A purchasing group for refrigeration-compressor plants is tendering for 200 six-axis palletizing arms a year. Each arm lifts finished compressors off a conveyor and sets them into trays, three shifts a day. The work is done by hand today, and injures backs. The arm comes with its stand and a gripper for the present compressors. Other tools will follow, so the arm itself must carry far more than one compressor.

The plants' own fitters will maintain the arms. Bearings and seals must be obtainable from several suppliers. A replacement arm must go back onto the same stand in the same place. Cabinets are bought separately and give three-phase 380 V; the halls have air at 5 bar. All lines must unplug at the foot. If power fails the arm must stay where it is, and if air fails the gripper must keep its hold. The halls are dry but have oil mist, and no grease may drip on the trays.

| Need | Target or limit |
|---|---|
| Payload | 50 kg, centred up to 200 mm in front of the tool face |
| Reach to the wrist centre | 1,956 mm |
| Top speeds, axis 1 (floor) to 6 (tool) | 70, 64, 51, 144, 167, 292 °/s |
| Swing about the vertical axis | full turn, ±180° |
| Repeatability | ±0.2 mm |
| Present workpiece | 10 kg, round, 140 mm across |
| Tool mount | ISO 9409-1-100-6-M8 |
| Floor taken by the stand | 1,500 × 700 mm |
| Mass with stand and gripper | 1,000 kg |
| Price without cabinet | 25,000 dollars |

The designer's answer:

**What 50 kg at full stretch asks**

I start with the arm level and straight, because that sizes nearly everything. My mass estimates are 103 kg for the upper arm, 102 for the elbow with its motors, 34 for the forearm and 16 for the bare wrist. With the load 375 mm beyond the wrist centre, the shoulder (J2) holds 103 × 0.40 + 102 × 0.79 + 34 × 1.45 + 16 × 1.86 + 50 × 2.18 = 310 kg·m, or 3.04 kN·m. The elbow (J3) holds 34 × 0.66 + 16 × 1.07 + 50 × 1.39 = 109 kg·m, or 1.07 kN·m. The wrist bend (J5) holds about 192 N·m, and so does J4 when the wrist is bent square.

The reach is 150 mm from the vertical axis to the shoulder, 790 mm of upper arm, and a forearm 1,000 mm long whose axis lies 180 mm off J3: 150 + 790 + √(1,000² + 180²) = 1,956 mm.

**Where the motors go**

A parallel link could drive the forearm from the shoulder. It would take some 30 kg of J3 motor and reducer off the elbow, which saves 30 × 9.81 × 0.79 = 232 N·m, or 8% at J2. It costs two rods and their bearing joints, and it limits how far the forearm folds. I put J3 at the elbow. The upper arm stands to one side, so the forearm passes beside it and J3 swings through 310°.

The J5 and J6 motors weigh 6.75 kg each. In the wrist they would add 135 N·m at J3. Leaving out the 8 kg of long shafts gives back about 33 N·m, so J3 would need some 1,170 of its 1,176 N·m. Motor cables would also have to cross J4, which turns ±360°. So both motors sit behind the elbow and drive through a tube shaft with a solid shaft inside it. The solid one is 22 mm thick and about 1 m long. It whirls at (π/L)² × d/4 × √(E/ρ) = 278 rad/s, or 2,650 rpm, and J6 asks about 2,000.

**Six drives**

Every axis ends in a bought cycloidal reducer whose own main bearings carry the next link. Spur and mitre gears come only ahead of the reducers, so the reduction divides their play.

| Axis | Needed, N·m | Rated / peak, N·m | Overall ratio | Motor speed, rpm |
|---|---|---|---|---|
| J1 | 2,200, to reach speed in 0.3 s | 2,800 / 7,800 | 154 | 1,800 |
| J2 | 3,040 | 3,136 / 7,800 | 171 | 1,820 |
| J3 | 1,070 | 1,176 / 2,940 | 179 | 1,525 |
| J4 | 192 | 340 / 850 | 72 | 1,720 |
| J5 | 192 | 290 / 860 | 64 | 1,780 |
| J6 | 123, for 50 kg held 250 mm off its axis | 160 / 410 | 36 | 1,750 |

Each motor has a spring brake. At J2, 70 N·m × 171 = 12 kN·m, nearly four times the load.

The forearm lies over the turntable's middle, so weight hardly tilts the J2 bearings. Swinging about J1 does, with up to about 7 kN·m at J1's peak, and I order the J2 reducer to that. J1's bearings are worse off. At J2's peak torque the moving arm also pushes sideways with about 5.4 kN at shoulder height, which makes some 10 kN·m at the J1 bearings and 12.4 at the floor. I order the J1 reducer to the first figure and size the stand for 13. J2's brake can exceed J2's peak, so both are to be worked out again for an emergency stop.

Screws carry torque by friction. Twelve M16 of class 12.9 on a 195 mm circle hold 12 × 107 kN × 0.12 × 97.5 mm = 15 kN·m at J2, nearly twice its peak.

**A full turn that still has a stop**

A fixed stop would block part of the circle. Instead a pin under the turntable meets a pin in a sliding dog, which travels 37 mm either way before it reaches a buffer. That leaves about 3° beyond ±180°. The swinging arm and J1's rotor bring about 490 J. The buffer takes this in 35 mm, with a peak of 2 × 490 / 0.035 = 28 kN.

**Iron low down, aluminium far out**

At 200 a year a sand pattern pays and a die doesn't, so the links are sand castings, machined only at seats and joints. The base is grey iron. The turntable and upper arm are ductile iron, since stiffness counts there and their mass acts on short levers. The elbow housing, forearm and wrist body are A356 aluminium in temper T6. At J2's peak the upper arm's thinnest box section sees about 25 MPa, and the forearm's tube carries about 7 MPa from the static load.

The stand is S235 plate: a 320 mm square column between a 20 mm floor plate and a top plate that is faced after welding. A round and a diamond dowel return a replacement base to its place. Paired 6 mm gauge holes give each axis its zero.

Gears are 16MnCr5, hobbed, or milled for the mitres, and case-hardened. I don't grind the flanks, to keep the price down. Each tooth is cut thinner to allow for growth instead. At J1 that makes at most 0.25 mm of play at 130 mm radius. Behind 35.6:1 it becomes 0.25 / 130 / 35.6 × 2,131 = 0.12 mm at the tool face. Shims set the mitre pairs.

**Holding a compressor**

A bought three-jaw air cylinder gives 400 N a jaw at 5 bar. Each finger carries two rubber pads in a shallow vee, and they close on bodies of about 130 to 148 mm. The six pads press with 3 × 400 / cos 20° = 1,277 N. Even at an oily friction of 0.2 that holds 255 N, against 196 N for 10 kg lifted at 1 g. That is only 1.3 times the need, or 1.04 times at 4 bar, and a friction grip should have twice. The cylinder must give at least 2 × 196 × cos 20° / (3 × 0.2) = 614 N a jaw at 4 bar, the pressure down to which the arm keeps running, and the fingers must be recalculated for it. A double check valve traps the air if the supply fails.

**One trunk through two joints**

Power, signals and air plug in at the back of the base. A single loose bundle rises through J1's hollow reducer, loops past J2, runs inside the upper arm and passes through J3. J1 twists it 180° over 520 mm, or 346° a metre, where its thickest cable bears 364. J3 twists it 388° a metre, against 418. No electric cable crosses J4. Two air hoses hang in a loop to the gripper.

**Putting it together**

The J1 reducer, base and cable tube go into the upturned turntable, which is then turned over onto the stand. The shoulder's reducer, the upper arm and the elbow follow. The wrist is built on the bare forearm, where the mitres can be tried and shimmed through the open tip. The long shafts go in from behind, and the gearbox lid closes over them. The harness is made up on the socket plate and threaded before the hatch and hood go on. For service, the wrist motors come off the lid once the side cover, rear cap, air valve and hood are off. The hood and cap also hide the gearbox's two grease plugs, and the shoulder cover hides one of J2's; the other filling and draining points are reached from outside.

**Check against the brief**

- Payload, 50 kg at 200 mm: not shown yet. J2 has only 3% in hand on its lasting rating and J3 10%, and that rests on estimated masses, so the links are to be weighed. If they are heavier, they must be lightened or the reducers enlarged.
- Reach: met, 1,956 mm.
- Speeds: met by calculation on five axes, whose motors turn at up to 1,820 rpm and are rated for 1,910 or more. J3's motor runs at 1,525 rpm, 4% above the speed at which its 2.3 kW and 15 N·m meet, so its torque at that speed is to be had from the maker before J3 is tested.
- Full turn: met, with about 3° to spare each way.
- Repeatability: to be tested. Unground gears are the risk. The play of all six axes and the reducers' own lost motion must be added up first.
- Workpiece: missed. By calculation the grip holds for a lift at 1 g, but only 1.3 times over at 5 bar, and 1.04 at 4, instead of twice. The grip in an emergency stop, where the brakes can exceed 1 g, is to be worked out before a stronger cylinder is chosen, and then tested. This gripper is for parts of about 10 kg, not 50.
- Tool mount: met, six M8 on a 100 mm circle round a 63 mm recess.
- Floor: met, 1,350 × 630 mm.
- Mass: the budget is 830 kg. My piece-by-piece estimate comes nearer 900, still under 1,000; to be weighed.
- Power or air failure: brakes and check valve are provided; to be tested.
- Grease: to be tested. Every greased joint has a lip seal, an O-ring or flange sealant. A relief valve over J5's mitre gears would open at 0.2 bar and let grease out above the trays, so a screw plug closes that outlet. It is out only while the joint gets its weighed filling, which takes up half the room inside. Warmed from 20 to 60 °C, the grease swells by 2.8%, and the air in the other half gains 1.013 × 333 / 293 / 0.972 − 1.013 = 0.17 bar. The lip seals bear 0.2. The other joints' fillings need the same sum.
- Supplies and unplugging: met, with two sockets and one air union at the foot.
- Spares: met for the separate bearings and lip seals, which are standard sizes. Missed for the reducers' own main bearings and seals, which come with the reducer. Would the buyer accept whole reducers as the spare part?
- Refitting: met at the foot by two 12 mm dowels, 496 mm apart. The shift that their play and the gauge holes' allow at the tool is still to be calculated.
- Price: not costed. Sand castings, bought reducers, unground teeth and plain plate serve it, but quotes must come in before release.
- Three shifts a day: not shown. The lives of reducers, gears, bearings and trunk, and the castings' fatigue, must be calculated from the plants' cycle.
- Oil mist: the seals are NBR, which bears mineral oil. Whether motors, sockets and the battery board's box keep it out has to be settled.

The trunk's twist is the other thin margin, 5% in J1 and 7% in J3. I would run that on a rig first.

**A grip still too weak**

The model that follows still has the 400 N cylinder. I won't release it until that is put right, the quotes are in and the buyer has answered on the reducers, since a no would change the castings that seat them.

design.py (build123d, millimetres) builds the pieces and their assembly, and ends with product, the parts list, where each made piece names the folder of its shop programs. Its other words: bodies: what moves as one, the first standing still; joins: how the copies of a body hold; joints: a tree, each at 0 in the pose drawn; holds_by: the pair that keeps a setting, or hand, or load; couples: gears, screws, belts and cables; order: each copy with the way it comes from, and how far; show: about six seconds of the product at work; stands: false if it is held, hung or bolted down; mounted: what a wall, door or bench holds; yearly: how many are made in a year; spec: the ratings, loads, sizes and flows of such a product; drives: what moves each axis; tools: tool points with their payload; harnesses: wires and cables with their ends, holds and runs, cut to length; tolerances: datums, sizes and fits that matter, by piece. Part 1 of 7:

FILE: design.py
"""Six-axis handling arm, 50 kg at 1,956 mm, on its pedestal and with a three-finger air gripper.

Each link has its own frame: x forward, y to the robot's left, z up.
Round pieces lie along their z axis, and their sections are listed as (diameter, z).
"""
from functools import cache
from math import acos, atan2, cos, degrees, hypot, pi, radians, sin, sqrt, tan
from typing import NamedTuple

from build123d import *


X, Y, Z = Vector(1, 0, 0), Vector(0, 1, 0), Vector(0, 0, 1)

# ---------------------------------------------------------------- axes
STAND_H = 280
SHOULDER_X, SHOULDER_Z = 150, 570
ARM_L = 790
ELBOW_DROP = 180
FOREARM_L = 1000
FLANGE_X = 175
POSE = {"J1": -84, "J2": 56, "J3": 20, "J4": 0, "J5": 54, "J6": 0}
LIMITS = {"J1": (-180, 180), "J2": (-90, 130), "J3": (-80, 230), "J4": (-360, 360), "J5": (-120, 120), "J6": (-360, 360)}

STOCK = 3  # machining stock on castings
SHEET = 2
SLIP = 0.02  # off a shaft that slides into its hub
PILOT_PLAY = 0.02  # off a spigot, which enters an H7 pilot
BOND = 0.03  # round a bearing ring that is set in retaining compound
PRESS = 0.04  # u6, so that a steel pin stays tight in warm aluminium
TIGHT = 0.01  # the seat of a bearing's turning ring: k5 on a shaft, M7 in a hub
LEAD_IN = 0.6
PIN_D, PIN_L, PIN_HEAD = 6, 16, 6  # the diamond pins that clock a flange on its pilot
PITCH = {3: 0.5, 4: 0.7, 5: 0.8, 6: 1, 8: 1.25, 10: 1.5, 12: 1.75, 16: 2, 20: 2.5}
CLEAR = {3: 3.4, 4: 4.5, 5: 5.5, 6: 6.6, 8: 9, 10: 11, 12: 13.5, 16: 17.5, 20: 22}


# ---------------------------------------------------------------- kinds of feature
class Holes(NamedTuple):
    """Drilled holes that start at spots and run against out."""
    spots: list
    out: Vector
    d: float
    depth: float
    pitch: float = 0  # tapped to depth
    spot: tuple = ()  # spot face or counterbore: diameter, and height above the hole's start
    reamed: bool = False
    runout: float = 3  # pitches that are drilled beyond the thread


class Seat(NamedTuple):
    """A stepped bore. A step is (diameter, depth); with a third word it is a fit, and has a lead-in."""
    at: tuple
    out: Vector
    steps: list
    over: float = 2 * STOCK  # how far the first step reaches above at


class Groove(NamedTuple):
    """A ring sunk in a face. With lead_in, what stands inside it is a spigot."""
    at: tuple
    out: Vector
    inner: float
    outer: float
    depth: float
    lead_in: float = 0


class Funnel(NamedTuple):
    """The lead-in of a bore that an O-ring enters: 30 degrees a side."""
    at: tuple
    out: Vector
    d: float
    depth: float = 2.5


class Flat(NamedTuple):
    """A milled face: all that stands on a rounded rectangle is taken off."""
    at: tuple
    out: Vector
    along: Vector
    length: float
    width: float
    radius: float = 1
    over: float = 4 * STOCK


class Gear(NamedTuple):
    module: float
    teeth: int
    start: float  # of the teeth, along the axis
    end: float
    hardened: bool = True

    @property
    def tip(self):
        return self.module * (self.teeth + 2)

    @property
    def backlash(self):
        """Off each tooth as it is cut."""
        return round(BACKLASH + self.hardened * QUENCH_GROWTH * self.module * self.teeth, 2)


class Key(NamedTuple):
    """DIN 6885 A. Hollow shafts take a smaller key than the standard gives their diameter."""
    width: float
    height: float
    length: float
    sunk: float  # in the shaft

    def reach(self, shaft):
        """From the axis to the floor of the hub's keyway."""
        return shaft / 2 + self.height - self.sunk + 0.3


FIT = "H7"
CORD, GLAND_DEPTH = 2.65, 2.1
CARRIER_RINGS = {"J1": 122, "J2": 122, "J3": 90, "J4": 80, "J5": 122, "J6": 50}  # bores of the O-rings between each carrier and its link


def polar(radius, angle, centre=(0, 0)):
    return centre[0] + radius * cos(radians(angle)), centre[1] + radius * sin(radians(angle))


def circle(diameter, count, centre=(0, 0), start=None):
    """A bolt circle; it straddles its first axis unless start says otherwise."""
    start = 180 / count if start is None else start
    return [polar(diameter / 2, start + 360 * k / count, centre) for k in range(count)]


def grid(us, vs):
    return [(u, v) for u in us for v in vs]


def on_x(x, points):
    return [(x, y, z) for y, z in points]


def on_y(y, points):
    return [(x, y, z) for x, z in points]


def on_z(z, points):
    return [(x, y, z) for x, y in points]


def tapped(spots, out, size, depth, spot=(), pitch=0):
    return Holes(spots, out, size, depth, pitch or PITCH[size], spot)


def cleared(spots, out, size, thickness, spot=()):
    return Holes(spots, out, CLEAR[size], thickness + 1, 0, spot)


def pilot(diameter, depth):
    return diameter, depth, FIT


def zero_hole(at, out, depth=8):
    """One of the two reamed holes, on either side of a joint, that take the gauge by which its axis is zeroed."""
    return Holes([at], out, 6, depth)


def gland(bore, cord=CORD):
    """The outer wall of a face O-ring's groove. ISO 3601-2, pressure from inside: the ring lies on it."""
    return round(bore + 2 * cord - 0.1, 1)


def face_groove(at, out, bore):
    return Groove(at, out, gland(bore) - 7.2, gland(bore), GLAND_DEPTH)


def grease_ports(spots, out, through, spot=(18, 6)):
    """M10 x 1 for a DIN 908 plug, and the drilling that leads on to the grease."""
    return [tapped(spots, out, 10, through if through < 15 else 11, spot, 1), Holes(spots, out, 9, through)]


def gallery(at, out, depth, d=9, size=10, pitch=1):
    """A drilling that leads grease to the outside, and the thread of its DIN 906 plug."""
    return [tapped([at], out, size, size + 1, pitch=pitch), Holes([at], out, d, depth)]


def place(origin, z_way=Z, x_way=None):
    return Plane(origin=origin, x_dir=x_way, z_dir=z_way).location


def side(y):
    """The plane at y, for outlines in x and z. Its normal is -y."""
    return Plane.XZ.offset(-y)


def along_y(x, z):
    """A frame whose z axis runs along +y through (x, z)."""
    return Plane((x, 0, z), X, Y)


def box(u0, u1, v0, v1, radius=0):
    return [(u0, v0, radius), (u1, v0, radius), (u1, v1, radius), (u0, v1, radius)]


def quartered(corners):
    """An outline from the corners of its first quadrant."""
    upper = corners + [(-u, *rest) for u, *rest in reversed(corners)]
    return upper + [(u, -v, *rest) for u, v, *rest in reversed(upper)]


def inset(corners, wall, least=3):
    """The corners of an anticlockwise outline, moved inward by wall."""
    moved = []
    for before, corner, after in zip(corners[-1:] + corners[:-1], corners, corners[1:] + corners[:1]):
        here = Vector(corner[:2])
        a, b = (Z.cross(way).normalized() for way in (here - Vector(before[:2]), Vector(after[:2]) - here))
        there = here + (a + b) * (wall / (1 + a.dot(b)))
        radius = corner[2] if len(corner) > 2 else 0
        moved.append((there.X, there.Y, radius and max(radius - wall * (1 if a.cross(b).Z > 0 else -1), least)))
    return moved


def outline(corners, on=Plane.XY):
    """A face through corners (u, v). A third number rounds the corner, or chamfers it if negative."""
    with BuildSketch() as sketch:
        Polygon(*[corner[:2] for corner in corners], align=None)
        for u, v, size in (corner for corner in corners if len(corner) > 2 and corner[2]):
            vertex = sketch.vertices().sort_by(lambda at: hypot(at.X - u, at.Y - v))[0]
            if size > 0:
                fillet(vertex, size)
            else:
                chamfer(vertex, -size)
    return on.location * sketch.face()


def turned(section, on=Plane.XY):
    """A section of (diameter, z) revolved about the z axis of a frame."""
    with BuildPart() as part:
        revolve(outline([(d / 2, *rest) for d, *rest in section], Plane.XZ), Axis.Z)
    return on.location * part.solid()


def rod(diameter, start, end, on=Plane.XY):
    return Solid.make_cylinder(diameter / 2, abs(end - start), on.offset(min(start, end)))


def block(corners, on, height, draft=0, edge=0):
    """An outline drawn out along its plane's normal, with draft and a rounded far edge."""
    way = on.z_dir * (1 if height > 0 else -1)
    with BuildPart() as part:
        extrude(outline(corners, on), abs(height), way, taper=0) if not draft else loft(
            [outline(corners, on), outline(inset(corners, abs(height) * tan(radians(draft)), 1), on.offset(height))], ruled=True)
        if edge:
            fillet(part.faces().sort_by(Axis(on.origin, way))[-1].edges(), edge)
    return part.solid()


def boss(diameter, at, way, height, draft=3):
    """A cast boss of that diameter at its top, which lies at at."""
    return Solid.make_cone(diameter / 2, diameter / 2 + height * tan(radians(draft)), height, Plane(at, z_dir=-way))


def cutters(feature):
    """The room that a machined feature takes."""
    if isinstance(feature, Flat):
        half = feature.length / 2, feature.width / 2
        return [block(box(-half[0], half[0], -half[1], half[1], feature.radius), Plane(feature.at, feature.along, feature.out), feature.over)]
    if isinstance(feature, Groove):
        _, _, inner, outer, depth, lead = feature
        mouth = [(inner - 4 * lead, lead), (inner, -lead)] if lead else [(inner, 0.1)]
        return [turned([*mouth, (inner, -depth), (outer, -depth), (outer, mouth[0][1])], Plane(feature.at, z_dir=feature.out))]
    if isinstance(feature, Funnel):
        cone = [(feature.d + 2 * (z + feature.depth) * tan(radians(30)), z) for z in (-feature.depth - 1, 0.1)]
        return [turned([(0, cone[0][1]), *cone, (0, cone[1][1])], Plane(feature.at, z_dir=feature.out))]
    if isinstance(feature, Seat):
        section, level = [(0, feature.over)], feature.over
        for d, depth, *fit in feature.steps:
            mouth = min(level, 0)
            section += [(d + 2 * LEAD_IN, z) for z in sorted({level, mouth}, reverse=True)] + [(d, mouth - LEAD_IN)] if fit else [(d, level)]
            section.append((d, level := -depth))
        return [turned([*section, (0, level)], Plane(feature.at, z_dir=feature.out))]
    spots, out, d, depth, pitch, spot, reamed, runout = feature
    core, floor = (round(d - pitch + 0.01, 1), depth + runout * pitch) if pitch else (d - 0.3, depth + 1) if reamed else (d, depth)
    section = [(0, spot[1]), spot, (spot[0], 0), (d, 0)] if spot else [(0, 0.5), (d, 0.5)]
    section += [(d, -depth)] + ([(core, -depth), (core, -floor)] if core < d else [])
    tool = turned([*section, (0, -floor - core / 2 / tan(radians(59)))])
    return [place(at, out) * tool for at in spots]


def machine(*features):
    """Takes features off the part that is being built."""
    if features:
        add([cutter for feature in features for cutter in cutters(feature)], mode=Mode.SUBTRACT, clean=False)


# ---------------------------------------------------------------- bought drives
class Motor(NamedTuple):
    """AC servo motor. The flange's face is z = 0, the shaft points to +z and the sockets to +x."""
    side: float
    length: float
    cap: float  # the encoder's cap, across and high
    cap_h: float
    pilot: float
    circle: float
    screw: int
    flange_t: float
    shaft: float
    shaft_l: float
    key: Key
    tip_screw: int
    socket: int  # thread of the power socket
    aside: float  # of the power socket, from the middle

    @property
    def power_at(self):
        return self.side / 2 + 22, self.aside, 24 - self.length

    @property
    def encoder_at(self):
        return self.side / 2 + (22 if self.side > 150 else 10), 0, -self.length - self.cap_h / 2


J1_MOTOR = Motor(180, 365, 112, 56, 114.3, 200, 12, 18, 35, 79, Key(10, 8, 40, 5), 8, 23, 35)
J2_MOTOR = J1_MOTOR._replace(length=400)
J3_MOTOR = Motor(130, 190, 110, 44, 110, 145, 8, 12, 22, 50, Key(6, 6, 25, 3.5), 6, 17, -30)
J4_MOTOR = J3_MOTOR._replace(length=170, aside=26)
SMALL_MOTOR = Motor(110, 175, 90, 40, 95, 130, 8, 12, 19, 40, Key(6, 6, 20, 3.5), 6, 17, 0)
MOTOR_SPIGOT = 3
ENCODER_SOCKET = 17


class Reducer(NamedTuple):
    """Cycloidal reducer. The seating face of the case's flange is z = 0 and the carrier's face lies toward +z."""
    flange: tuple  # diameter, from, to
    rear: tuple  # the case behind the flange: diameter, end
    front: tuple  # and before it
    carrier: tuple  # diameter, back, face
    race: float  # section of the main bearings
    case_bolts: tuple  # circle, count, size
    carrier_bolts: tuple
    input: tuple  # diameter, from, to
    hollow: float
    input_race: tuple = ()  # outside and width of the two ball bearings that carry a central crank


J1_REDUCER = Reducer((420, 0, 25), (372, -12), (372, 111), (300, -10, 121), 22, (396, 16, 12), (230, 12, 16), (150, -19, 30), 88)
J2_REDUCER = Reducer((325, 0, 28), (284, -40), (284, 77), (245, -38, 85), 13, (304, 16, 12), (195, 12, 16), (52, -40, 70), 40)
J3_REDUCER = Reducer((250, 0, 20), (205, -33), (205, 42), (176, -31, 50), 9, (230, 12, 10), (135, 12, 12), (100, -37, -5), 56)
J4_REDUCER = Reducer((206, 0, 23), (165, -30), (170, 53), (140, -28, 60), 8, (188, 12, 8), (106, 8, 10), (72, -33, 5), 42)
J5_REDUCER = Reducer((190, -14, 0), (160, -22), (160, 40), (135, -28, 48), 8, (175, 12, 8), (100, 6, 12), (32, -14, 43), 20)
J6_REDUCER = Reducer((145, 0, 14), (105, -23), (120, 22), (90, -22, 26), 4, (134, 8, 6), (76, 12, 6), (25, -21.5, 8), 14, (37, 7))
J6_PIN_TURN = 30
J6_PIN = polar(J6_REDUCER.carrier_bolts[0] / 2, J6_PIN_TURN)


def case_spots(reducer, centre=(0, 0)):
    return circle(*reducer.case_bolts[:2], centre)


def carrier_spots(reducer, centre=(0, 0)):
    return circle(*reducer.carrier_bolts[:2], centre)


def motor_spots(motor, centre=(0, 0), turn=0):
    return circle(motor.circle, 4, centre, 45 + turn)


# ---------------------------------------------------------------- gearing
BACKLASH = 0.05  # off each tooth
QUENCH_GROWTH = 0.00045  # and this much of its pitch diameter, for growth and ovality, since no flank is ground after hardening
J1_PINION, J1_WHEEL = Gear(2.5, 24, 110, 136), Gear(2.5, 104, 0, 24)
J3_PINION, J3_WHEEL = Gear(2, 17, 84, 104), Gear(2, 83, 0, 18)
J4_PINION, J4_IDLER, J4_WHEEL = Gear(2, 27, 25, 41), Gear(2, 55, 0, 14), Gear(2, 53, 3, 19)
J5_PINION, J5_WHEEL = Gear(1.5, 42, 63, 81), Gear(1.5, 48, 10, 26)
J6_PINION, J6_WHEEL = Gear(1.5, 48, 37, 55), Gear(1.5, 42, 2, 18)
WRIST_GEAR, WRIST_IDLER = Gear(1.5, 29, 8, 22), Gear(1.5, 29, 0, 14)
LARGE_MITRE, SMALL_MITRE = Gear(2.5, 25, 24, 35), Gear(2.5, 16, 12.5, 23)  # from the cones' apex
MITRE_CUTTER = 2  # the end mill that slots their gaps. The teeth are straight, and no flank is ground after hardening
SHIM = 0.5  # picked from 0.2 to 0.8 to set each mitre gear; in a closed stack a second shim makes the two up to 1
TUBE_SPLINE, SHAFT_SPLINE = Gear(1, 32, 108, 120, False), Gear(0.8, 18, 114, 124, False)  # in the tails of the two mitre pinions, from the cones' apex
KEY_8, KEY_6, KEY_5, KEY_4, SHORT_KEY = Key(8, 7, 20, 4), Key(6, 6, 14, 3.5), Key(5, 5, 20, 3), Key(4, 4, 16, 2.5), Key(4, 4, 12, 2.5)
BEARINGS = {"6820": (100, 125, 13), "6812": (60, 78, 10), "6911": (55, 80, 13), "6811": (55, 72, 9), "6810": (50, 65, 7), "6909": (45, 68, 12),
            "6807": (35, 47, 7), "6004": (20, 42, 12), "6804": (20, 32, 7), "6902": (15, 28, 7), "6901": (12, 24, 6)}  # ISO 15
CIRCLIPS = {12: (11.5, 1, 1.8), 20: (19, 1.2, 2.6), 45: (42.5, 1.75, 4.7), 55: (52, 2, 5.4), 28: (29.4, 1.2, -2.9)}  # DIN 471, 472: groove, thickness, width


def centres(a, b):
    return a.module * (a.teeth + b.teeth) / 2


# ---------------------------------------------------------------- stand
PLATE_T, TOP_T = 20, 22  # the top plate is faced after welding
FLOOR_PLATE = box(-910, 440, -315, 315, 3)
ANCHORS = grid((385, -400, -860), (-262, 262))
SPARE_HOLES = [(385, 0), (-860, 0), (-630, -262), (-630, 262)]
COLUMN, COLUMN_H = 320, STAND_H - PLATE_T - TOP_T
TOP_PLATE = box(-290, 290, -265, 265, -45)
FOOT_BOLTS = quartered([(226, 175), (140, 203)])
LOCATORS = [(0, -243), (0, 243)]  # two screw heads guide the foot roughly as it is lowered
BASE_PIN_TURN, BASE_PIN_D, BASE_PIN_L, BASE_PIN_SUNK = 45, 12, 32, 14  # a round and a diamond dowel locate the base
BASE_PINS = circle(496, 2, start=BASE_PIN_TURN)
TOP_PLATE_FACE = Flat((0, 0, TOP_T), Z, X, 600, 550)
TOP_PLATE_HOLES = [tapped(on_z(TOP_T, FOOT_BOLTS), Z, 20, 28), tapped(on_z(TOP_T, LOCATORS), Z, 16, 27), Holes(on_z(TOP_T, BASE_PINS), Z, BASE_PIN_D, BASE_PIN_SUNK)]

# ---------------------------------------------------------------- base
FOOT = quartered([(265, 190, 30), (223, 232, 30), (112, 232, 14), (92, 204, 14)])
FOOT_T = 34
DECK_UNDER, DECK_TOP, CARRIER_SEAT = 120, 156, 150
SOCKET_BOX_X, SOCKET_BOX_W, SOCKET_BOX_H = -365, 280, 190
SOCKET_PLATE_SPOTS = grid((-126, 0, 126), (10, 180))
J1_TUBE_SPOTS = circle(103, 4)
# J1's end stop: a pin under the turntable takes a dog along, which slides between two buffers and so allows a full turn and six degrees.
# At full reach, load and speed the arm and J1's rotor bring 500 J, which a buffer takes in 35 of stroke and at 28 kN
STOP_R, STOP_Z, DOG_TRAVEL, DOG_STROKE = 235, 215, 37, 48
DOG_L, DOG_W, DOG_T, DOG_COVER_T = 70, 60, 67, 10
DOG_BUFFER_D, DOG_BUFFER_L = 63, 100
STOP_PIN_D, STOP_PIN_L, STOP_PIN_SUNK, DOG_PIN_SUNK = 25, 54, 35, 26
DOG_FLOOR, DOG_REACH = STOP_Z - DOG_T - 0.5, DOG_L / 2 + DOG_TRAVEL
TOWER_W, TOWER_L, TOWER_UNDER, TOWER_RELIEF = 126, 404, 137, 384
TOWER = box(-STOP_R - TOWER_W / 2, -STOP_R + TOWER_W / 2, -TOWER_L / 2, TOWER_L / 2, 16)
DOG_WAY = Flat((-STOP_R, 0, DOG_FLOOR), Z, Y, 2 * DOG_REACH + 30, DOG_W + 1, 11, DOG_T + 1)
BUFFER_POCKETS = [Flat((-STOP_R, way * (DOG_REACH + DOG_BUFFER_L / 2), DOG_FLOOR), Z, Y, DOG_BUFFER_L, DOG_BUFFER_D + 22, 11, DOG_T + 1) for way in (1, -1)]  # with room to bulge
DOG_COVER_SPOTS = quartered([(42, 60), (42, 186)])
BASE_ZERO = zero_hole((*polar(238, -135), DECK_TOP - 14), Z, 12)
FOOT_HOLES = cleared(on_z(FOOT_T - 2, FOOT_BOLTS), Z, 20, FOOT_T + 1, (40, 14))
FOOT_LEDGES = [Flat((-227, way * 154, FOOT_T + 8), Y * way, X, 60, 20, 9.999, 80) for way in (1, -1)]  # the two seats under the end stop
J1_CARRIER_HOLES = cleared(on_z(DECK_UNDER, carrier_spots(J1_REDUCER)), -Z, 16, 40, (28, 6))
J1_TUBE_HOLES = tapped(on_z(DECK_UNDER, J1_TUBE_SPOTS), -Z, 6, 14)
SOCKET_PLATE_HOLES = tapped(on_x(SOCKET_BOX_X, SOCKET_PLATE_SPOTS), -X, 6, 12)
BASE_EARTH = tapped([(-344, -60, 158)], -X, 6, 10)
J1_TUBE_PILOT, J3_TUBE_PILOT, SUMP = 85, 55, 3
J1_TUBE_CUTS = [Seat((0, 0, DECK_UNDER), -Z, [(126, 0)]), Funnel((0, 0, DECK_UNDER), -Z, J1_TUBE_PILOT), J1_TUBE_HOLES]
# J1 is filled and drained under its reducer. The grease rises through the discs and along the cable tube, and leaves above the centre gear's bearing
J1_INLET = gallery((0, 226, 134), Y, 172, 14.5, 16, 1.5)
BASE_CUTS = [
    Flat((0, 0, 0), -Z, X, 800, 500), *J1_TUBE_CUTS, J1_CARRIER_HOLES,
    Holes(on_z(0, BASE_PINS), -Z, BASE_PIN_D, BASE_PIN_L - BASE_PIN_SUNK + 1, reamed=True),
    Seat((0, 0, DECK_TOP), Z, [(340, 0), pilot(J1_REDUCER.carrier[0], DECK_TOP - CARRIER_SEAT), (114, DECK_TOP - CARRIER_SEAT + SUMP), pilot(J1_TUBE_PILOT, 41)]),
    Holes([(0, 52, CARRIER_SEAT - SUMP)], Z, 9, 14),
    face_groove((0, 0, CARRIER_SEAT), Z, CARRIER_RINGS["J1"]), FOOT_HOLES, SOCKET_PLATE_HOLES, BASE_EARTH,
    Flat((-STOP_R, 0, STOP_Z), Z, Y, TOWER_L + 20, TOWER_W + 10), *BUFFER_POCKETS, DOG_WAY, tapped([(u - STOP_R, v, STOP_Z) for u, v in DOG_COVER_SPOTS], Z, 10, 24)]

# ---------------------------------------------------------------- turntable
DISC_D, DISC_Z, RIM_Z, STEP_Z, HUB_Z = 500, 245, 272, 305, 412
J1_SEAT_Z, J1_GEAR_Z, J1_BEARING_Z, J1_SEAL_Z = 271, 290, 322, 337
J1_MOTOR_AT = (-centres(J1_PINION, J1_WHEEL), 0, 425)
J2 = (SHOULDER_X, SHOULDER_Z)
RING_D, RING_Y, J2_MOTOR_Y, J2_SEAT_Y = 380, -10, -40, -110
EYE_AT, EYE_TURN = (284, 140, 678), 35
BOX_Y, BOX_AT, BOX_W, BOX_H, BOX_DEEP = 190, (-186, 362), 140, 176, 70
BOX_SPOTS = [(BOX_AT[0] + u, BOX_AT[1] + v) for u, v in quartered([(58, 76)])]
BOARD_W, BOARD_H, BOARD_T, STANDOFF_H = 84, 100, 1.6, 10
BOARD_SPOTS = quartered([(37, 45)])
CELL_X, CELL_Y = (4, 24), 24
HOLDER_SPOTS = [(x + u, CELL_Y + v) for x in CELL_X for u, v in ((6, -2.75), (-6, -49.23))]  # Keystone 2460 cell holders
BOARD_WIRE_AT = (-162, 428)
J1_CLIP = (-14, RING_Y + 5, 612)  # high over the cable tube, so that the trunk has half a metre of the axis to twist in
MOTOR_CLIP, LOOP_CLIP = (-72, 192, 340), (-12, -205, 372)
BUFFER_D, BUFFER_H = 80, 40  # they meet the upper arm two degrees past either end of its range
REAR_BUFFER, FRONT_BUFFER, FRONT_BUFFER_LEAN = (-108, -205, 419), (164, -232, 321), 39
FRONT_BUFFER_WAY = Vector(sin(radians(FRONT_BUFFER_LEAN)), 0, cos(radians(FRONT_BUFFER_LEAN)))
BRACKET_T, BRACKET_FOOT, BRACKET_W = 3, 42, 70
SHORT_REACH, LONG_REACH = 36, 155  # from a bracket's foot to its clip
BRACKET_SPOTS = [(28, -14), (28, 14)]
J1_CASE_HOLES = tapped(on_z(J1_SEAT_Z, case_spots(J1_REDUCER)), -Z, 12, 18)
J1_MOTOR_HOLES = tapped(on_z(J1_MOTOR_AT[2], motor_spots(J1_MOTOR, J1_MOTOR_AT)), Z, 12, 15)
J2_CASE_HOLES = tapped(on_y(J2_SEAT_Y, case_spots(J2_REDUCER, J2)), -Y, 12, 26)
J2_MOTOR_HOLES = tapped(on_y(J2_MOTOR_Y, motor_spots(J2_MOTOR, J2)), Y, 12, 15)
J1_PORTS = grease_ports(on_z(STEP_Z - 7, [polar(178, a) for a in (10, 50, 90)]), Z, 14, (24, 14))
J1_OUTLET = [tapped([(J1_MOTOR_AT[0] - 97.2, 0, 350)], -X, 10, 15, pitch=1)]  # it sets the level, and leaves air under the motor
J2_PORTS = grease_ports(on_y(J2_MOTOR_Y - 5, [polar(122, a, J2) for a in (-10, 90, 190)]), Y, 24)
BOX_HOLES = tapped(on_y(BOX_Y, BOX_SPOTS), Y, 6, 19)
STANDOFF_HOLES = tapped(on_y(BOX_Y, [(BOX_AT[0] + u, BOX_AT[1] + v) for u, v in BOARD_SPOTS]), Y, 3, 8)
FRONT_BUFFER_HOLE, TURNTABLE_ZERO = tapped([FRONT_BUFFER], FRONT_BUFFER_WAY, 12, 22), zero_hole((*BASE_ZERO.spots[0][:2], DISC_Z), -Z, 29)
MARK_AT = (176, -163, -87)  # on the upper arm. With J2 at zero a 6 mm gauge pin passes through the ring's front lug into it
J2_ZEROS = [Holes([(SHOULDER_X - MARK_AT[2], -97, SHOULDER_Z + MARK_AT[0])], -Y, 6, 44, reamed=True), Holes([MARK_AT], Y, 6, 27, reamed=True)]
J2_MOTOR_PILOT = Seat((SHOULDER_X, J2_MOTOR_Y, SHOULDER_Z), Y, [pilot(J2_MOTOR.pilot, 26)])
MAIN_MOTOR_GROOVE = (167.4, gland(170, 3.55), 2.8)
J1_CASE_SEAT = Seat((0, 0, DISC_Z), -Z, [(424, J1_SEAT_Z - DISC_Z), pilot(J1_REDUCER.rear[0], 41)])
TURNTABLE_CUTS = [
    Flat((0, 0, DISC_Z), -Z, X, 600, 600), J1_CASE_SEAT,
    Seat((0, 0, J1_BEARING_Z), -Z, [(150, 0), pilot(125 + BOND, 13), (118, 15), (100, 25, FIT), (90, 45)]), J1_CASE_HOLES,
    tapped([EYE_AT], Z, 20, 34, (44, 6)), tapped([MOTOR_CLIP], Z, 6, 14),
    Flat(J1_MOTOR_AT, Z, X, 204, 204, 32), Seat(J1_MOTOR_AT, Z, [pilot(J1_MOTOR.pilot, 24)]),
    Groove(J1_MOTOR_AT, Z, *MAIN_MOTOR_GROOVE), J1_MOTOR_HOLES, *J1_PORTS, Seat((STOP_R, 0, DISC_Z), -Z, [pilot(STOP_PIN_D, STOP_PIN_SUNK)], 1),
    tapped([LOOP_CLIP], Z, 6, 14), tapped([REAR_BUFFER], Z, 12, 22),
    Seat((SHOULDER_X, J2_SEAT_Y, SHOULDER_Z), -Y, [(342, 0), pilot(J2_REDUCER.rear[0], 43)], 30), J2_CASE_HOLES,
    Flat((SHOULDER_X, J2_MOTOR_Y, SHOULDER_Z), Y, X, 192, 192, 32), J2_MOTOR_PILOT, tapped([J1_CLIP], Y, 6, 14),
    Groove((SHOULDER_X, J2_MOTOR_Y, SHOULDER_Z), Y, *MAIN_MOTOR_GROOVE), J2_MOTOR_HOLES, *J2_PORTS,
    Holes(on_y(-55, [polar(213, 62, J2)]), Y, 16, 54),  # for the transport lock
    J2_ZEROS[0],
    Flat((BOX_AT[0] + BOX_W / 2 - 22, BOX_Y + 7, BOX_AT[1] - BOX_H / 2 + 18), Y, X, 64, 56, 12, 33),  # the disc's rim, where the junction box passes it
    Flat((BOX_AT[0], BOX_Y, BOX_AT[1]), Y, X, BOX_W + 20, BOX_H + 20, 12, 7.5), BOX_HOLES, STANDOFF_HOLES,
    Holes(on_y(BOX_Y, [BOARD_WIRE_AT]), Y, 14, 18), FRONT_BUFFER_HOLE]

# ---------------------------------------------------------------- upper arm
ARM_NEAR, ARM_FAR, ARM_PARTING, ARM_WALL = -154, -290, -222, 9
ARM_ROWS = [(30, -143, 94), (ARM_L, -106, 120)]  # x, lower and upper edge
ROOT_D, ROOT_FACE, ROOT_SEAT, ROOT_FLOOR = 300, -190, -195, -222
HEAD_D, HEAD_FACE, HEAD_SEAT, HEAD_FLOOR = 256, -150, -155, -180
HUB_RIM = -293
HATCH_AT, HATCH_L, HATCH_W, HATCH_Y = (422, -3), 192, 124, -152
HATCH_SPOTS = quartered([(82, 48)])
ROOT_COVER_SPOTS, HEAD_COVER_SPOTS, J3_TUBE_SPOTS = circle(ROOT_D - 20, 6), circle(HEAD_D - 20, 6), circle(74, 4)
ARM_CLIP = (400, -270, 23)
ELBOW_BUFFER = (44, 84, 18)  # bore, outside, height. A lug on the elbow meets it three degrees past either end of J3's range
ELBOW_BUFFER_AT, ELBOW_BUFFER_Y = polar(174, 195, (ARM_L, 0)), ARM_NEAR + 1
BUFFER_PEG = (ELBOW_BUFFER_AT[0], ELBOW_BUFFER_Y + ELBOW_BUFFER[2], ELBOW_BUFFER_AT[1])
ARM_ZERO = zero_hole((ARM_L, -165, HEAD_D / 2 - 1.5), Z)
J2_CARRIER_HOLES = cleared(on_y(ROOT_FLOOR, carrier_spots(J2_REDUCER)), -Y, 16, 36, (28, 6))
J3_CARRIER_HOLES = cleared(on_y(HEAD_FLOOR, carrier_spots(J3_REDUCER, (ARM_L, 0))), -Y, 12, 34, (22, 6))
J3_TUBE_HOLES = tapped(on_y(HEAD_FLOOR, [(ARM_L + u, v) for u, v in J3_TUBE_SPOTS]), -Y, 5, 12)
HATCH_HOLES = tapped(on_y(HATCH_Y, [(HATCH_AT[0] + u, HATCH_AT[1] + v) for u, v in HATCH_SPOTS]), Y, 6, 14)
ROOT_COVER_HOLES = tapped(on_y(HUB_RIM, ROOT_COVER_SPOTS), -Y, 5, 14)
HEAD_COVER_HOLES = tapped(on_y(HUB_RIM, [(ARM_L + u, v) for u, v in HEAD_COVER_SPOTS]), -Y, 5, 14)
MARK_HOLES = tapped([MARK_AT], Y, 8, 11, (18, 12))  # its screw keeps dirt out of the gauge hole behind it
TWIST_MARK = zero_hole(*on_y(-162, [polar(HEAD_D / 2 - 1.5, 15, (ARM_L, 0))]), Vector(*on_y(0, [polar(1, 15)])), 3)  # the elbow's lug faces it in the middle of J3's range
ARM_PORTS = [tapped([(0, ROOT_FLOOR, 0)], -Y, 16, 15, (26, 6), 1.5), Holes([(0, ROOT_FLOOR, 0)], -Y, 14.5, 36)]  # passes the J2 motor's axial screw
J3_OUTLET = gallery((ARM_L, -168, 1.5 - HEAD_D / 2), -Z, 92)  # beyond the reducer
ARM_ROOT_CUTS = [
    Flat((0, HUB_RIM, 0), -Y, X, 340, 340), J2_CARRIER_HOLES, ROOT_COVER_HOLES, *ARM_PORTS,
    Seat((0, ROOT_FACE, 0), Y, [(ROOT_D + 4, 0), pilot(J2_REDUCER.carrier[0], ROOT_FACE - ROOT_SEAT)]),
    face_groove((0, ROOT_SEAT, 0), Y, CARRIER_RINGS["J2"]), MARK_HOLES, J2_ZEROS[1]]
ARM_HEAD_CUTS = [
    Flat((ARM_L, HUB_RIM, 0), -Y, X, 280, 280), Seat((ARM_L, HEAD_FLOOR, 0), -Y, [(94, 0)]), J3_CARRIER_HOLES, J3_TUBE_HOLES, HEAD_COVER_HOLES,
    Funnel((ARM_L, HEAD_FLOOR, 0), -Y, J3_TUBE_PILOT), Flat((ARM_L, HEAD_FACE, 0), Y, X, 280, 280),
    Seat((ARM_L, HEAD_FACE, 0), Y, [pilot(J3_REDUCER.carrier[0], HEAD_FACE - HEAD_SEAT), (82, HEAD_FACE - HEAD_SEAT + SUMP), pilot(J3_TUBE_PILOT, 35)]),
    Holes([(ARM_L, HEAD_SEAT - SUMP, -36)], Y, 8, 10), face_groove((ARM_L, HEAD_SEAT, 0), Y, CARRIER_RINGS["J3"]),
    Flat((HATCH_AT[0], HATCH_Y, HATCH_AT[1]), Y, X, 220, 150), HATCH_HOLES, tapped([ARM_CLIP], Y, 6, 12),
    Groove(BUFFER_PEG, Y, ELBOW_BUFFER[0], ELBOW_BUFFER[1] + 0.5, ELBOW_BUFFER[2], LEAD_IN)]

# ---------------------------------------------------------------- elbow; its origin lies on the forearm's axis, over J3
J3 = (0, -ELBOW_DROP)
J3_SEAT_Y, J3_GEAR_Y, J3_BEARING_Y, J3_SEAL_Y, DECK_Y = -105, -68, -46, -34, 35
J3_MOTOR_AT = (-centres(J3_PINION, J3_WHEEL), DECK_Y, -ELBOW_DROP)
J3_BRACKET_AT = (16, DECK_Y, -ELBOW_DROP)
STOP_LUG, STOP_LUG_Y = [(*polar(r, a, J3), 6) for r, a in ((138, 22), (200, 22), (200, 38), (138, 38))], -149
NOSE_X, NOSE_D, DRUM_D = 262, 208, 268
J4_WALL_X, J4_SEAL_X = 194, 203  # the wall and the seal that close the J4 reducer's grease room
TRUNK_ROWS = [(-24, 92, -150, 120, 2.6), (30, 96, -158, 123, 2.6), (90, 101, -163, 136, 2.5), (150, 104, -156, 145, 2.3),
              (196, 104, -127, 129, 2.1), (232, 101, -101, 101, 2)]  # x, half width, bottom, top, fullness
LOWER_HOUSING = [(-182, -104, 8), (-182, -243, 25), (-130, -281, 40), (-62, -299, 60), (75, -259, 40), (134, -228, 12), (134, -84, 8),
                 (26, -84), (26, -60), (-110, -60), (-110, -104)]
GEARBOX = [(0, -75), (272, -50, 50), (272, 124, 50), (0, 131), (-122, 112, 25), (-122, -28, 25), (-60, -72, 25)]
GEARBOX_FRONT, GEARBOX_FLOOR, GEARBOX_REAR, GEARBOX_TOP, GEARBOX_WALL = -14, -26, -125, 126, 15
LID_T, LID_PAD = 12, -160
J4_LINE, J4_MOTOR_TURN, J5_LINE, J6_LINE = 11, -112, 150, 30  # about the forearm's axis, from +y
J4_IDLER_AT = polar(centres(J4_WHEEL, J4_IDLER), J4_LINE)
J4_MOTOR_AT = polar(centres(J4_PINION, J4_IDLER), J4_LINE, J4_IDLER_AT)
J5_MOTOR_AT, J6_MOTOR_AT = polar(centres(J5_PINION, J5_WHEEL), J5_LINE), polar(centres(J6_PINION, J6_WHEEL), J6_LINE)
J4_WHEEL_X, J4_IDLER_X, J5_WHEEL_X, J6_WHEEL_X, TAIL_BEARING_X = -36, -38, -70, -104, -126
LID_SPOTS = [(0, -67.5), (110, -57.3), (215, -47.7), (264.5, 36), (215, 118), (130, 119), (0, 119), (-114.5, 34), (-87, -44), (-75, 111.7)]
CASE_FOOT_SPOTS = [(-90, -272), (40, -250), (44, -100)]
HOOD_SPOTS = grid((-45, -100), (25, 105))
HOSE_CLIP = (108, -5, 146)
VALVE_AT, VALVE_SPOTS, VALVE_WIRE_AT, VALVE_WIRE_HOLE = (-88, 160, GEARBOX_TOP + SHEET), [(-11, -13), (11, -13)], (-212, 160), 20
VALVE_SCREWS = [(VALVE_AT[0] - u, VALVE_AT[1] - v) for u, v in VALVE_SPOTS]
J3_CASE_HOLES = tapped(on_y(J3_SEAT_Y, case_spots(J3_REDUCER, J3)), -Y, 10, 22.5)
J3_MOTOR_HOLES = tapped(on_y(DECK_Y, motor_spots(J3_MOTOR, J3_MOTOR_AT[::2])), Y, 8, 21)
J3_BRACKET_HOLES = tapped([(J3_BRACKET_AT[0] + u, DECK_Y, J3_BRACKET_AT[2] + v) for u, v in BRACKET_SPOTS], Y, 6, 12)
J4_CASE_HOLES = tapped(on_x(NOSE_X, case_spots(J4_REDUCER)), X, 8, 20)
J4_MOTOR_HOLES = tapped(on_x(GEARBOX_FRONT, motor_spots(J4_MOTOR, J4_MOTOR_AT, J4_MOTOR_TURN)), X, 8, 15)
HOOD_HOLES = tapped(on_z(GEARBOX_TOP, HOOD_SPOTS), Z, 5, 10)
J3_INLET = gallery((DRUM_D / 2 - 1.8, -65, -ELBOW_DROP), X, 44)
J4_INLET = grease_ports([(221, -93, 35)], -Y, 26, (18, 9))
ELBOW_ZEROS = [zero_hole((2.5 - DRUM_D / 2, -92, -ELBOW_DROP), -X), zero_hole((NOSE_X - 12, -NOSE_D / 2, 0), -Y)]
ELBOW_CUTS = [
    Seat((0, J3_SEAT_Y, -ELBOW_DROP), -Y, [(DRUM_D, 0), pilot(J3_REDUCER.rear[0], 35)], 10),
    Seat((0, J3_BEARING_Y, -ELBOW_DROP), -Y, [(100, 0), (78 + BOND, 10, FIT), (73, 12), (65, 20, FIT), (56, 32)]), J3_CASE_HOLES,
    Flat((-24, DECK_Y, -196), Y, X, 340, 226, 11), Seat(J3_MOTOR_AT, Y, [pilot(J3_MOTOR.pilot, 6)]), Groove(J3_MOTOR_AT, Y, 121.4, 128.6, 2.1),
    J3_MOTOR_HOLES, J3_BRACKET_HOLES, tapped(on_y(DECK_Y, CASE_FOOT_SPOTS), Y, 6, 14),
    Flat((NOSE_X, 0, 0), X, Y, 240, 240), J4_CASE_HOLES, *J4_INLET,
    Seat((NOSE_X, 0, 0), X, [pilot(J4_REDUCER.rear[0], 33), (90, NOSE_X - J4_SEAL_X - 8), (72, NOSE_X - J4_SEAL_X, FIT)]),
    Seat((GEARBOX_FRONT, *J4_MOTOR_AT), X, [(168, 0), pilot(J4_MOTOR.pilot, 25)], 10), Groove((GEARBOX_FRONT, *J4_MOTOR_AT), X, 121.4, 128.6, 2.1),
    J4_MOTOR_HOLES, Flat((GEARBOX_REAR, 75, 30), -X, Y, 420, 230), Seat((J4_WHEEL_X, 0, 0), -X, [(116, 0), (80 + BOND, 13, FIT), (75, 24, FIT), (70, 32)]),
    Holes(on_x(J4_IDLER_X, [J4_IDLER_AT]), -X, 12, 14, spot=(32, 6), reamed=True), tapped(on_x(GEARBOX_REAR, LID_SPOTS), -X, 6, 15),
    Holes(on_x(GEARBOX_REAR, LID_DOWELS := [(55, -62.4), (-114.5, 64)]), -X, 6, 10, reamed=True),
    Flat((-66, 75, GEARBOX_TOP), Z, X, 130, 420), HOOD_HOLES, tapped(on_z(GEARBOX_TOP, VALVE_SCREWS), Z, 4, 12.5),
    Flat(HOSE_CLIP, Z, X, 50, 100), tapped([HOSE_CLIP], Z, 6, 12)]
LID_HOLES = cleared(on_x(GEARBOX_REAR - LID_T, LID_SPOTS), -X, 6, LID_T + STOCK, (11, 28))
WRIST_MOTOR_HOLES = tapped(on_x(LID_PAD, motor_spots(SMALL_MOTOR, J5_MOTOR_AT) + motor_spots(SMALL_MOTOR, J6_MOTOR_AT)), -X, 8, 15)
LID_PORTS = grease_ports(on_x(GEARBOX_REAR - LID_T, [(190, 90), (190, -18)]), -X, 16)
LID_CUTS = [
    Flat((GEARBOX_REAR, 75, 30), X, Y, 420, 230), Seat((GEARBOX_REAR, 0, 0), X, [(42, 13, FIT), (34, 13.5)]),
    Holes(on_x(GEARBOX_REAR, LID_DOWELS), X, 6, 7, reamed=True), Flat((LID_PAD, 0, 34), -X, Y, 260, 150),
    *[Seat((LID_PAD, *at), -X, [(SMALL_MOTOR.pilot, MOTOR_SPIGOT + 2.1, FIT), (78, 36)]) for at in (J5_MOTOR_AT, J6_MOTOR_AT)],
    WRIST_MOTOR_HOLES, LID_HOLES, *LID_PORTS]

# ---------------------------------------------------------------- elbow covers
HOOD_FRONT, HOOD_REAR, HOOD_NEAR, HOOD_FAR, HOOD_BOTTOM, HOOD_BEND = 25, -246, 280, -128, -145, 14
HOOD_TOP = GEARBOX_TOP + SHEET
HOOD_PATH = [(HOOD_NEAR, HOOD_BOTTOM), (HOOD_NEAR, HOOD_TOP), (HOOD_FAR, HOOD_TOP), (HOOD_FAR, HOOD_BOTTOM)]
BELLY_FRONT = -186
CAP_LIP, CAP_SHOULDER = -226, HOOD_REAR - 0.5
CAP_ROWS = [(CAP_LIP + STOCK, -129, 281, -146, 129, 16, 9), (-308, -126, 278, -143, 126, 18, 5), (-326, -124, 268, -141, 112, 22, 6),
            (-410, -114, 110, -134, 80, 35, 6), (-432, -90, 40, -100, 32, 35, 6)]  # x, y from and to, z from and to, corner, wall
CAP_SPOTS = [(-237, 104), (-237, -121)]
CAP_HOLES = [tapped(on_y(HOOD_NEAR - SHEET, CAP_SPOTS), Y, 5, 10), tapped(on_y(HOOD_FAR + SHEET, CAP_SPOTS), -Y, 5, 10)]
MOTOR_CASE = [(-180, -147), (-180, -242, 24), (-129, -279, 40), (-62, -297, 60), (75, -257, 40), (136.5, -226, 12), (136.5, -84, 10), (26, -84), (26, -147)]
CASE_FRONT = 131
CASE_COVER_SPOTS, HOOD_COVER_SPOTS = [(-167, -159), (-63, -280), (65, -244), (65, -100)], [(13, -49), (-168, -49)]
SIDE_COVER = [(-183, -30, 4), (-183, -146), (-176, -160), (-176, -240, 20), (-127, -275, 36), (-62, -293, 56), (74, -253, 3), (74, -88, 3),
              (27, -88, 3), (27, -30, 4)]
AIR_PLATE_AT, AIR_PLATE_SPOTS = (CASE_FRONT, 215, -140), quartered([(46, 38)])
CASE_FOOT_HOLES = cleared(on_y(DECK_Y + 10, CASE_FOOT_SPOTS), Y, 6, 10 + STOCK)
AIR_PLATE_HOLES = tapped([(CASE_FRONT, AIR_PLATE_AT[1] + u, AIR_PLATE_AT[2] + v) for u, v in AIR_PLATE_SPOTS], X, 5, 11.5)
CASE_CUTS = [
    Flat((-20, DECK_Y, -190), -Y, X, 340, 240), cleared(on_y(DECK_Y, CASE_FOOT_SPOTS), -Y, 6, 10), Flat((-20, HOOD_NEAR, -190), Y, X, 340, 240),
    tapped(on_y(HOOD_NEAR, CASE_COVER_SPOTS), Y, 6, 12), Flat((CASE_FRONT, 158, -160), X, Y, 280, 180),
    Seat(AIR_PLATE_AT, X, [(60, 10)]), AIR_PLATE_HOLES]

# ---------------------------------------------------------------- forearm
ROOT_X, FOREARM_X, POCKET_X, FOREARM_SPIGOT = 318, 362, 378, 126
FOREARM_ROWS = [(174, 382), (150, 455), (123, 550), (110, 690), (101, 830), (90, 940), (88, FOREARM_L)]
FOREARM_BORE = [(112, 350), (112, 480), (104, 560), (84, 830), (56, 905), (56, 929), (62, 935), (62, FOREARM_L + 90)]
FOREARM_BELL = [(84, 62), (98, 30), (106, 0), (120, -25), (168, -56)]  # diameter, y
POCKETS, POCKET_W, POCKET_FLOOR = range(30, 390, 60), 38, 66
FOREARM_SPOTS = [polar(75, a + off) for a in POCKETS for off in (-7, 7)]
FLARE_Y, FLARE_SEAT, TRUNNION_SEAT, TRUNNION_Y, TIP_X = -62, -58, 37, 59, FOREARM_L + 43
TRUNNION_SPOTS = quartered([polar(31, 64)])
CROSS_BEARINGS, WRIST_GEAR_Y, MITRE_BEARING, PINION_BEARINGS = (26, 46), 53, 37, (24, 70)  # from the wrist centre
MITRE_REAR_BEARING, MITRE_SHOULDER, J5_PINION_SEAL, J6_PINION_SEAL = 57, 69, 80, 90
PINION_SEAL_DEPTH = TIP_X - FOREARM_L + J5_PINION_SEAL  # a bored step leads the seal in, since no chamfer mill reaches so far
WHEEL_BEARINGS = (39.5, 48.5)  # of the J5 mitre wheel; the reducer's carrier closes their seat
# A cone-point screw bears on one flank of the groove in the ring between the pinions' bearings, and so presses the rear one on its shim
LOCK_GROOVE, LOCK_OFFSET = (MITRE_REAR_BEARING - 4, 62), 1  # from the wrist centre, root diameter

LOCK_TIP = LOCK_GROOVE[1] / 2 + LOCK_OFFSET + 1
LOCK_HOLE = tapped([(FOREARM_L - LOCK_GROOVE[0] - LOCK_OFFSET, 0, -46)], -Z, 8, 15)
J5_OUTLET = grease_ports([(FOREARM_L, 0, 47)], Z, 16, (18, 9))  # sunk, so that the wrist body swings over its plug
# A bottoming tap cuts these, so that the two beside the sealing cap stay blind and keep the grease in
J5_CARRIER_HOLES = tapped(on_y(FLARE_SEAT, carrier_spots(J5_REDUCER, (FOREARM_L, 0))), -Y, 12, 22)._replace(runout=1.5)
FOREARM_PIN = (75, 0)
FOREARM_WASHER_T = 1.6
SCREW_SEATS = [Flat((POCKET_X + 5, *polar(POCKET_FLOOR, a)), Vector(0, *polar(1, a)), Vector(0, *polar(1, a + 90)), POCKET_W + 6, 10, 4.999, 34) for a in POCKETS]
GUIDE_BOSSES = [(590, 0, 68), (733, 0, 62)]
GUIDE_HOLES, FOREARM_ZERO = tapped(GUIDE_BOSSES, Z, 8, 10), zero_hole((FOREARM_L, 0, -53.3), -Z)
FOREARM_CUTS = [
    Flat((FOREARM_X - 5, 0, 0), -X, Y, 200, 200), Groove((FOREARM_X - 5, 0, 0), -X, FOREARM_SPIGOT - PILOT_PLAY, 190, 5, LEAD_IN),
    cleared(on_x(FOREARM_X, FOREARM_SPOTS), -X, 8, POCKET_X + 2 - FOREARM_X), Holes(on_x(FOREARM_X, [FOREARM_PIN]), -X, PIN_D, PIN_HEAD + 1, reamed=True),
    Flat((FOREARM_L, FLARE_Y, 0), -Y, X, 190, 190),
    Seat((FOREARM_L, FLARE_Y, 0), -Y, [pilot(J5_REDUCER.carrier[0], FLARE_SEAT - FLARE_Y), pilot(72, SHIM - WHEEL_BEARINGS[0] - FLARE_Y), (68.4, 42)]),
    J5_CARRIER_HOLES, face_groove((FOREARM_L, FLARE_SEAT, 0), -Y, CARRIER_RINGS["J5"]),
    Seat((FOREARM_L, TRUNNION_SEAT, 0), Y, [(160, -3), (100, 0), (44, 14, FIT)], 14),
    tapped(on_y(TRUNNION_SEAT, [(FOREARM_L + u, v) for u, v in TRUNNION_SPOTS]), Y, 4, 11.5),
    Seat((TIP_X, 0, 0), X, [(74, 0), pilot(68, TIP_X - FOREARM_L + MITRE_SHOULDER + SHIM), (62.6, PINION_SEAL_DEPTH - 8), (62, PINION_SEAL_DEPTH)], 36)]

# ---------------------------------------------------------------- wrist; its origin is the wrist centre
CHEEK_IN, CHEEK_OUT, CHEEK_W = 42, 76, 98
IDLER_X = centres(WRIST_GEAR, WRIST_IDLER)
MITRE_X = 2 * IDLER_X
J6_SEAT_X, J5_SEAT_Y, ROUND_IN, ROUND_D = 135, -106, -90, 244
ROUND_GAP, ROUND_RING, ROUND_GLAND = 0.2, (151, 3.55), 2.5  # the round cover seals on the end of the J5 reducer, inside its screws
ROUND_Y = J5_SEAT_Y + J5_REDUCER.rear[1] - ROUND_GAP
GEAR_COVER_SPOTS = [(-40, -37), (41, -42), (120, -38), (120, 38), (41, 42), (-40, 37)]
ROUND_COVER_SPOTS = circle(222, 8)
COVER_T, ROUND_COVER_T = 5, 7
CARTRIDGE_SPOTS = [(0, -27.5), (0, 27.5)]
J5_CASE_HOLES = tapped(on_y(J5_SEAT_Y, case_spots(J5_REDUCER)), -Y, 8, 19)
J6_CASE_HOLES = tapped(on_x(J6_SEAT_X, case_spots(J6_REDUCER)), X, 6, 13)
# J5's grease is weighed, and fills half the room. It goes in at the round cover and through the reducer to the mitres, while air leaves on top of the forearm's tip; J6's goes in at the bridge and out at the cheek's end.
CHEEK_PORT, BRIDGE_PORT = (-57, 62, 0), (115, -72, -53)
WRIST_OUTLET, J6_INLET = grease_ports([CHEEK_PORT], -X, 22, (20, 3)), grease_ports([BRIDGE_PORT], -Z, 54, (16, 4))
J6_GALLERY = grease_ports([(BRIDGE_PORT[0] - 2, ROUND_Y, 0)], -Y, 106, ())
WRIST_ZEROS = [zero_hole((0, -110, -ROUND_D / 2), -Z), zero_hole((J6_SEAT_X - 11, 0, -76), -Z)]
CHEEK_FACE = Seat((0, CHEEK_IN, 0), -Y, [(92, 0)])
WRIST_CUTS = [
    Flat((0, ROUND_Y, 0), -Y, X, 300, 300), Seat((0, ROUND_Y, 0), -Y, [(196, J5_SEAT_Y - ROUND_Y), pilot(J5_REDUCER.front[0], 48)]), J5_CASE_HOLES,
    CHEEK_FACE, *WRIST_OUTLET, *J6_INLET, *J6_GALLERY,
    tapped(on_y(ROUND_Y, ROUND_COVER_SPOTS), -Y, 5, 13), Holes(on_y(ROUND_Y, ROUND_COVER_SPOTS), -Y, 4.2, 38),
    Flat((40, CHEEK_OUT, 0), Y, X, 220, 120), Flat((IDLER_X, TRUNNION_Y, 0), Y, X, MITRE_X + 70, 70, 34.9, 22),
    Seat((0, TRUNNION_Y, 0), Y, [(65 + BOND, 15, FIT), (56, 19)], 1), Seat((MITRE_X, TRUNNION_Y, 0), Y, [(67, 3), (44, 52, FIT)], 1),
    Holes([(IDLER_X, TRUNNION_Y, 0)], Y, 12, 18, reamed=True), tapped(on_y(TRUNNION_Y - 3, [(MITRE_X + u, v) for u, v in CARTRIDGE_SPOTS]), Y, 4, 8.5),
    tapped(on_y(CHEEK_OUT, GEAR_COVER_SPOTS), Y, 5, 13),
    Flat((J6_SEAT_X, -25, 0), X, Y, 240, 180), Seat((J6_SEAT_X, 0, 0), X, [pilot(J6_REDUCER.rear[0], 24), (48, 42)]), J6_CASE_HOLES]
GEAR_COVER_HOLES = cleared(on_y(CHEEK_OUT + COVER_T, GEAR_COVER_SPOTS), Y, 5, COVER_T + STOCK, (11, 8))
GEAR_COVER_CUTS = [Flat((40, CHEEK_OUT, 0), -Y, X, 220, 120), GEAR_COVER_HOLES]
ROUND_COVER_HOLES = cleared(on_z(ROUND_COVER_T, ROUND_COVER_SPOTS), Z, 5, ROUND_COVER_T + STOCK, (11, 6))
ROUND_COVER_PORTS = grease_ports([(0, 0, 13.5)], Z, 9.5)
ROUND_COVER_CUTS = [Flat((0, 0, 0), -Z, X, 280, 280), Seat((0, 0, 0), -Z, [(gland(*ROUND_RING), ROUND_GLAND)]), ROUND_COVER_HOLES, *ROUND_COVER_PORTS]

# ---------------------------------------------------------------- tool flange (ISO 9409-1-100-6-M8) and gripper
FLANGE_D, FLANGE_T, FLANGE_RECESS = 125, 16, 63
ISO_SPOTS, ISO_PIN = circle(100, 6, start=0), polar(50, 90)
ADAPTER_D, SPACER_L, ADAPTER_T = 148, 30, 13
GRIPPER_Z = SPACER_L + 2 * ADAPTER_T
GRIPPER_TURN, GRIPPER_H, JAW_Z, JAW_STROKE = -15, 76, 140, 10
PLATE_SPOTS, GRIPPER_THREADS, GRIPPER_SPOTS = circle(132, 6, start=10), circle(76, 3, start=0), circle(76, 3, start=GRIPPER_TURN)
PLATE_PIN = (-66, 0)
JAW_IN, JAW_OUT, JAW_SCREWS = 20, 52, (28, 42)
FINGER_T, FINGER_IN, FINGER_OUT, FINGER_END = 15, 91, 105, 322
PAD_Z, PAD_H, PAD_W, PAD_T, BACKING_T = 284, 72, 24, 6, 6
CARRIER_T, WING_ANGLE, WING_L, CARRIER_FLAT = 3, 20, 30, 22
CARRIER_SCREWS, PAD_SCREWS = (-22, 22), (-25, 0, 25)


# ---------------------------------------------------------------- castings: outside, cored room, and the piece as machined
def ribbed_barrel(z, draft):
    """A section of the base, with the four ribs that run out to the foot's corners."""
    with BuildSketch(Plane.XY.offset(z)) as barrel:
        Circle(226 - draft)
        with PolarLocations(0, 2, 45, 180):
            Rectangle(2 * (274 - draft), 2 * (23 - draft))
        fillet(barrel.vertices().filter_by(lambda at: hypot(at.X, at.Y) < 250), 16 + draft)
        fillet(barrel.vertices().filter_by(lambda at: hypot(at.X, at.Y) > 270), 18 - draft)
    return barrel.sketch.face()
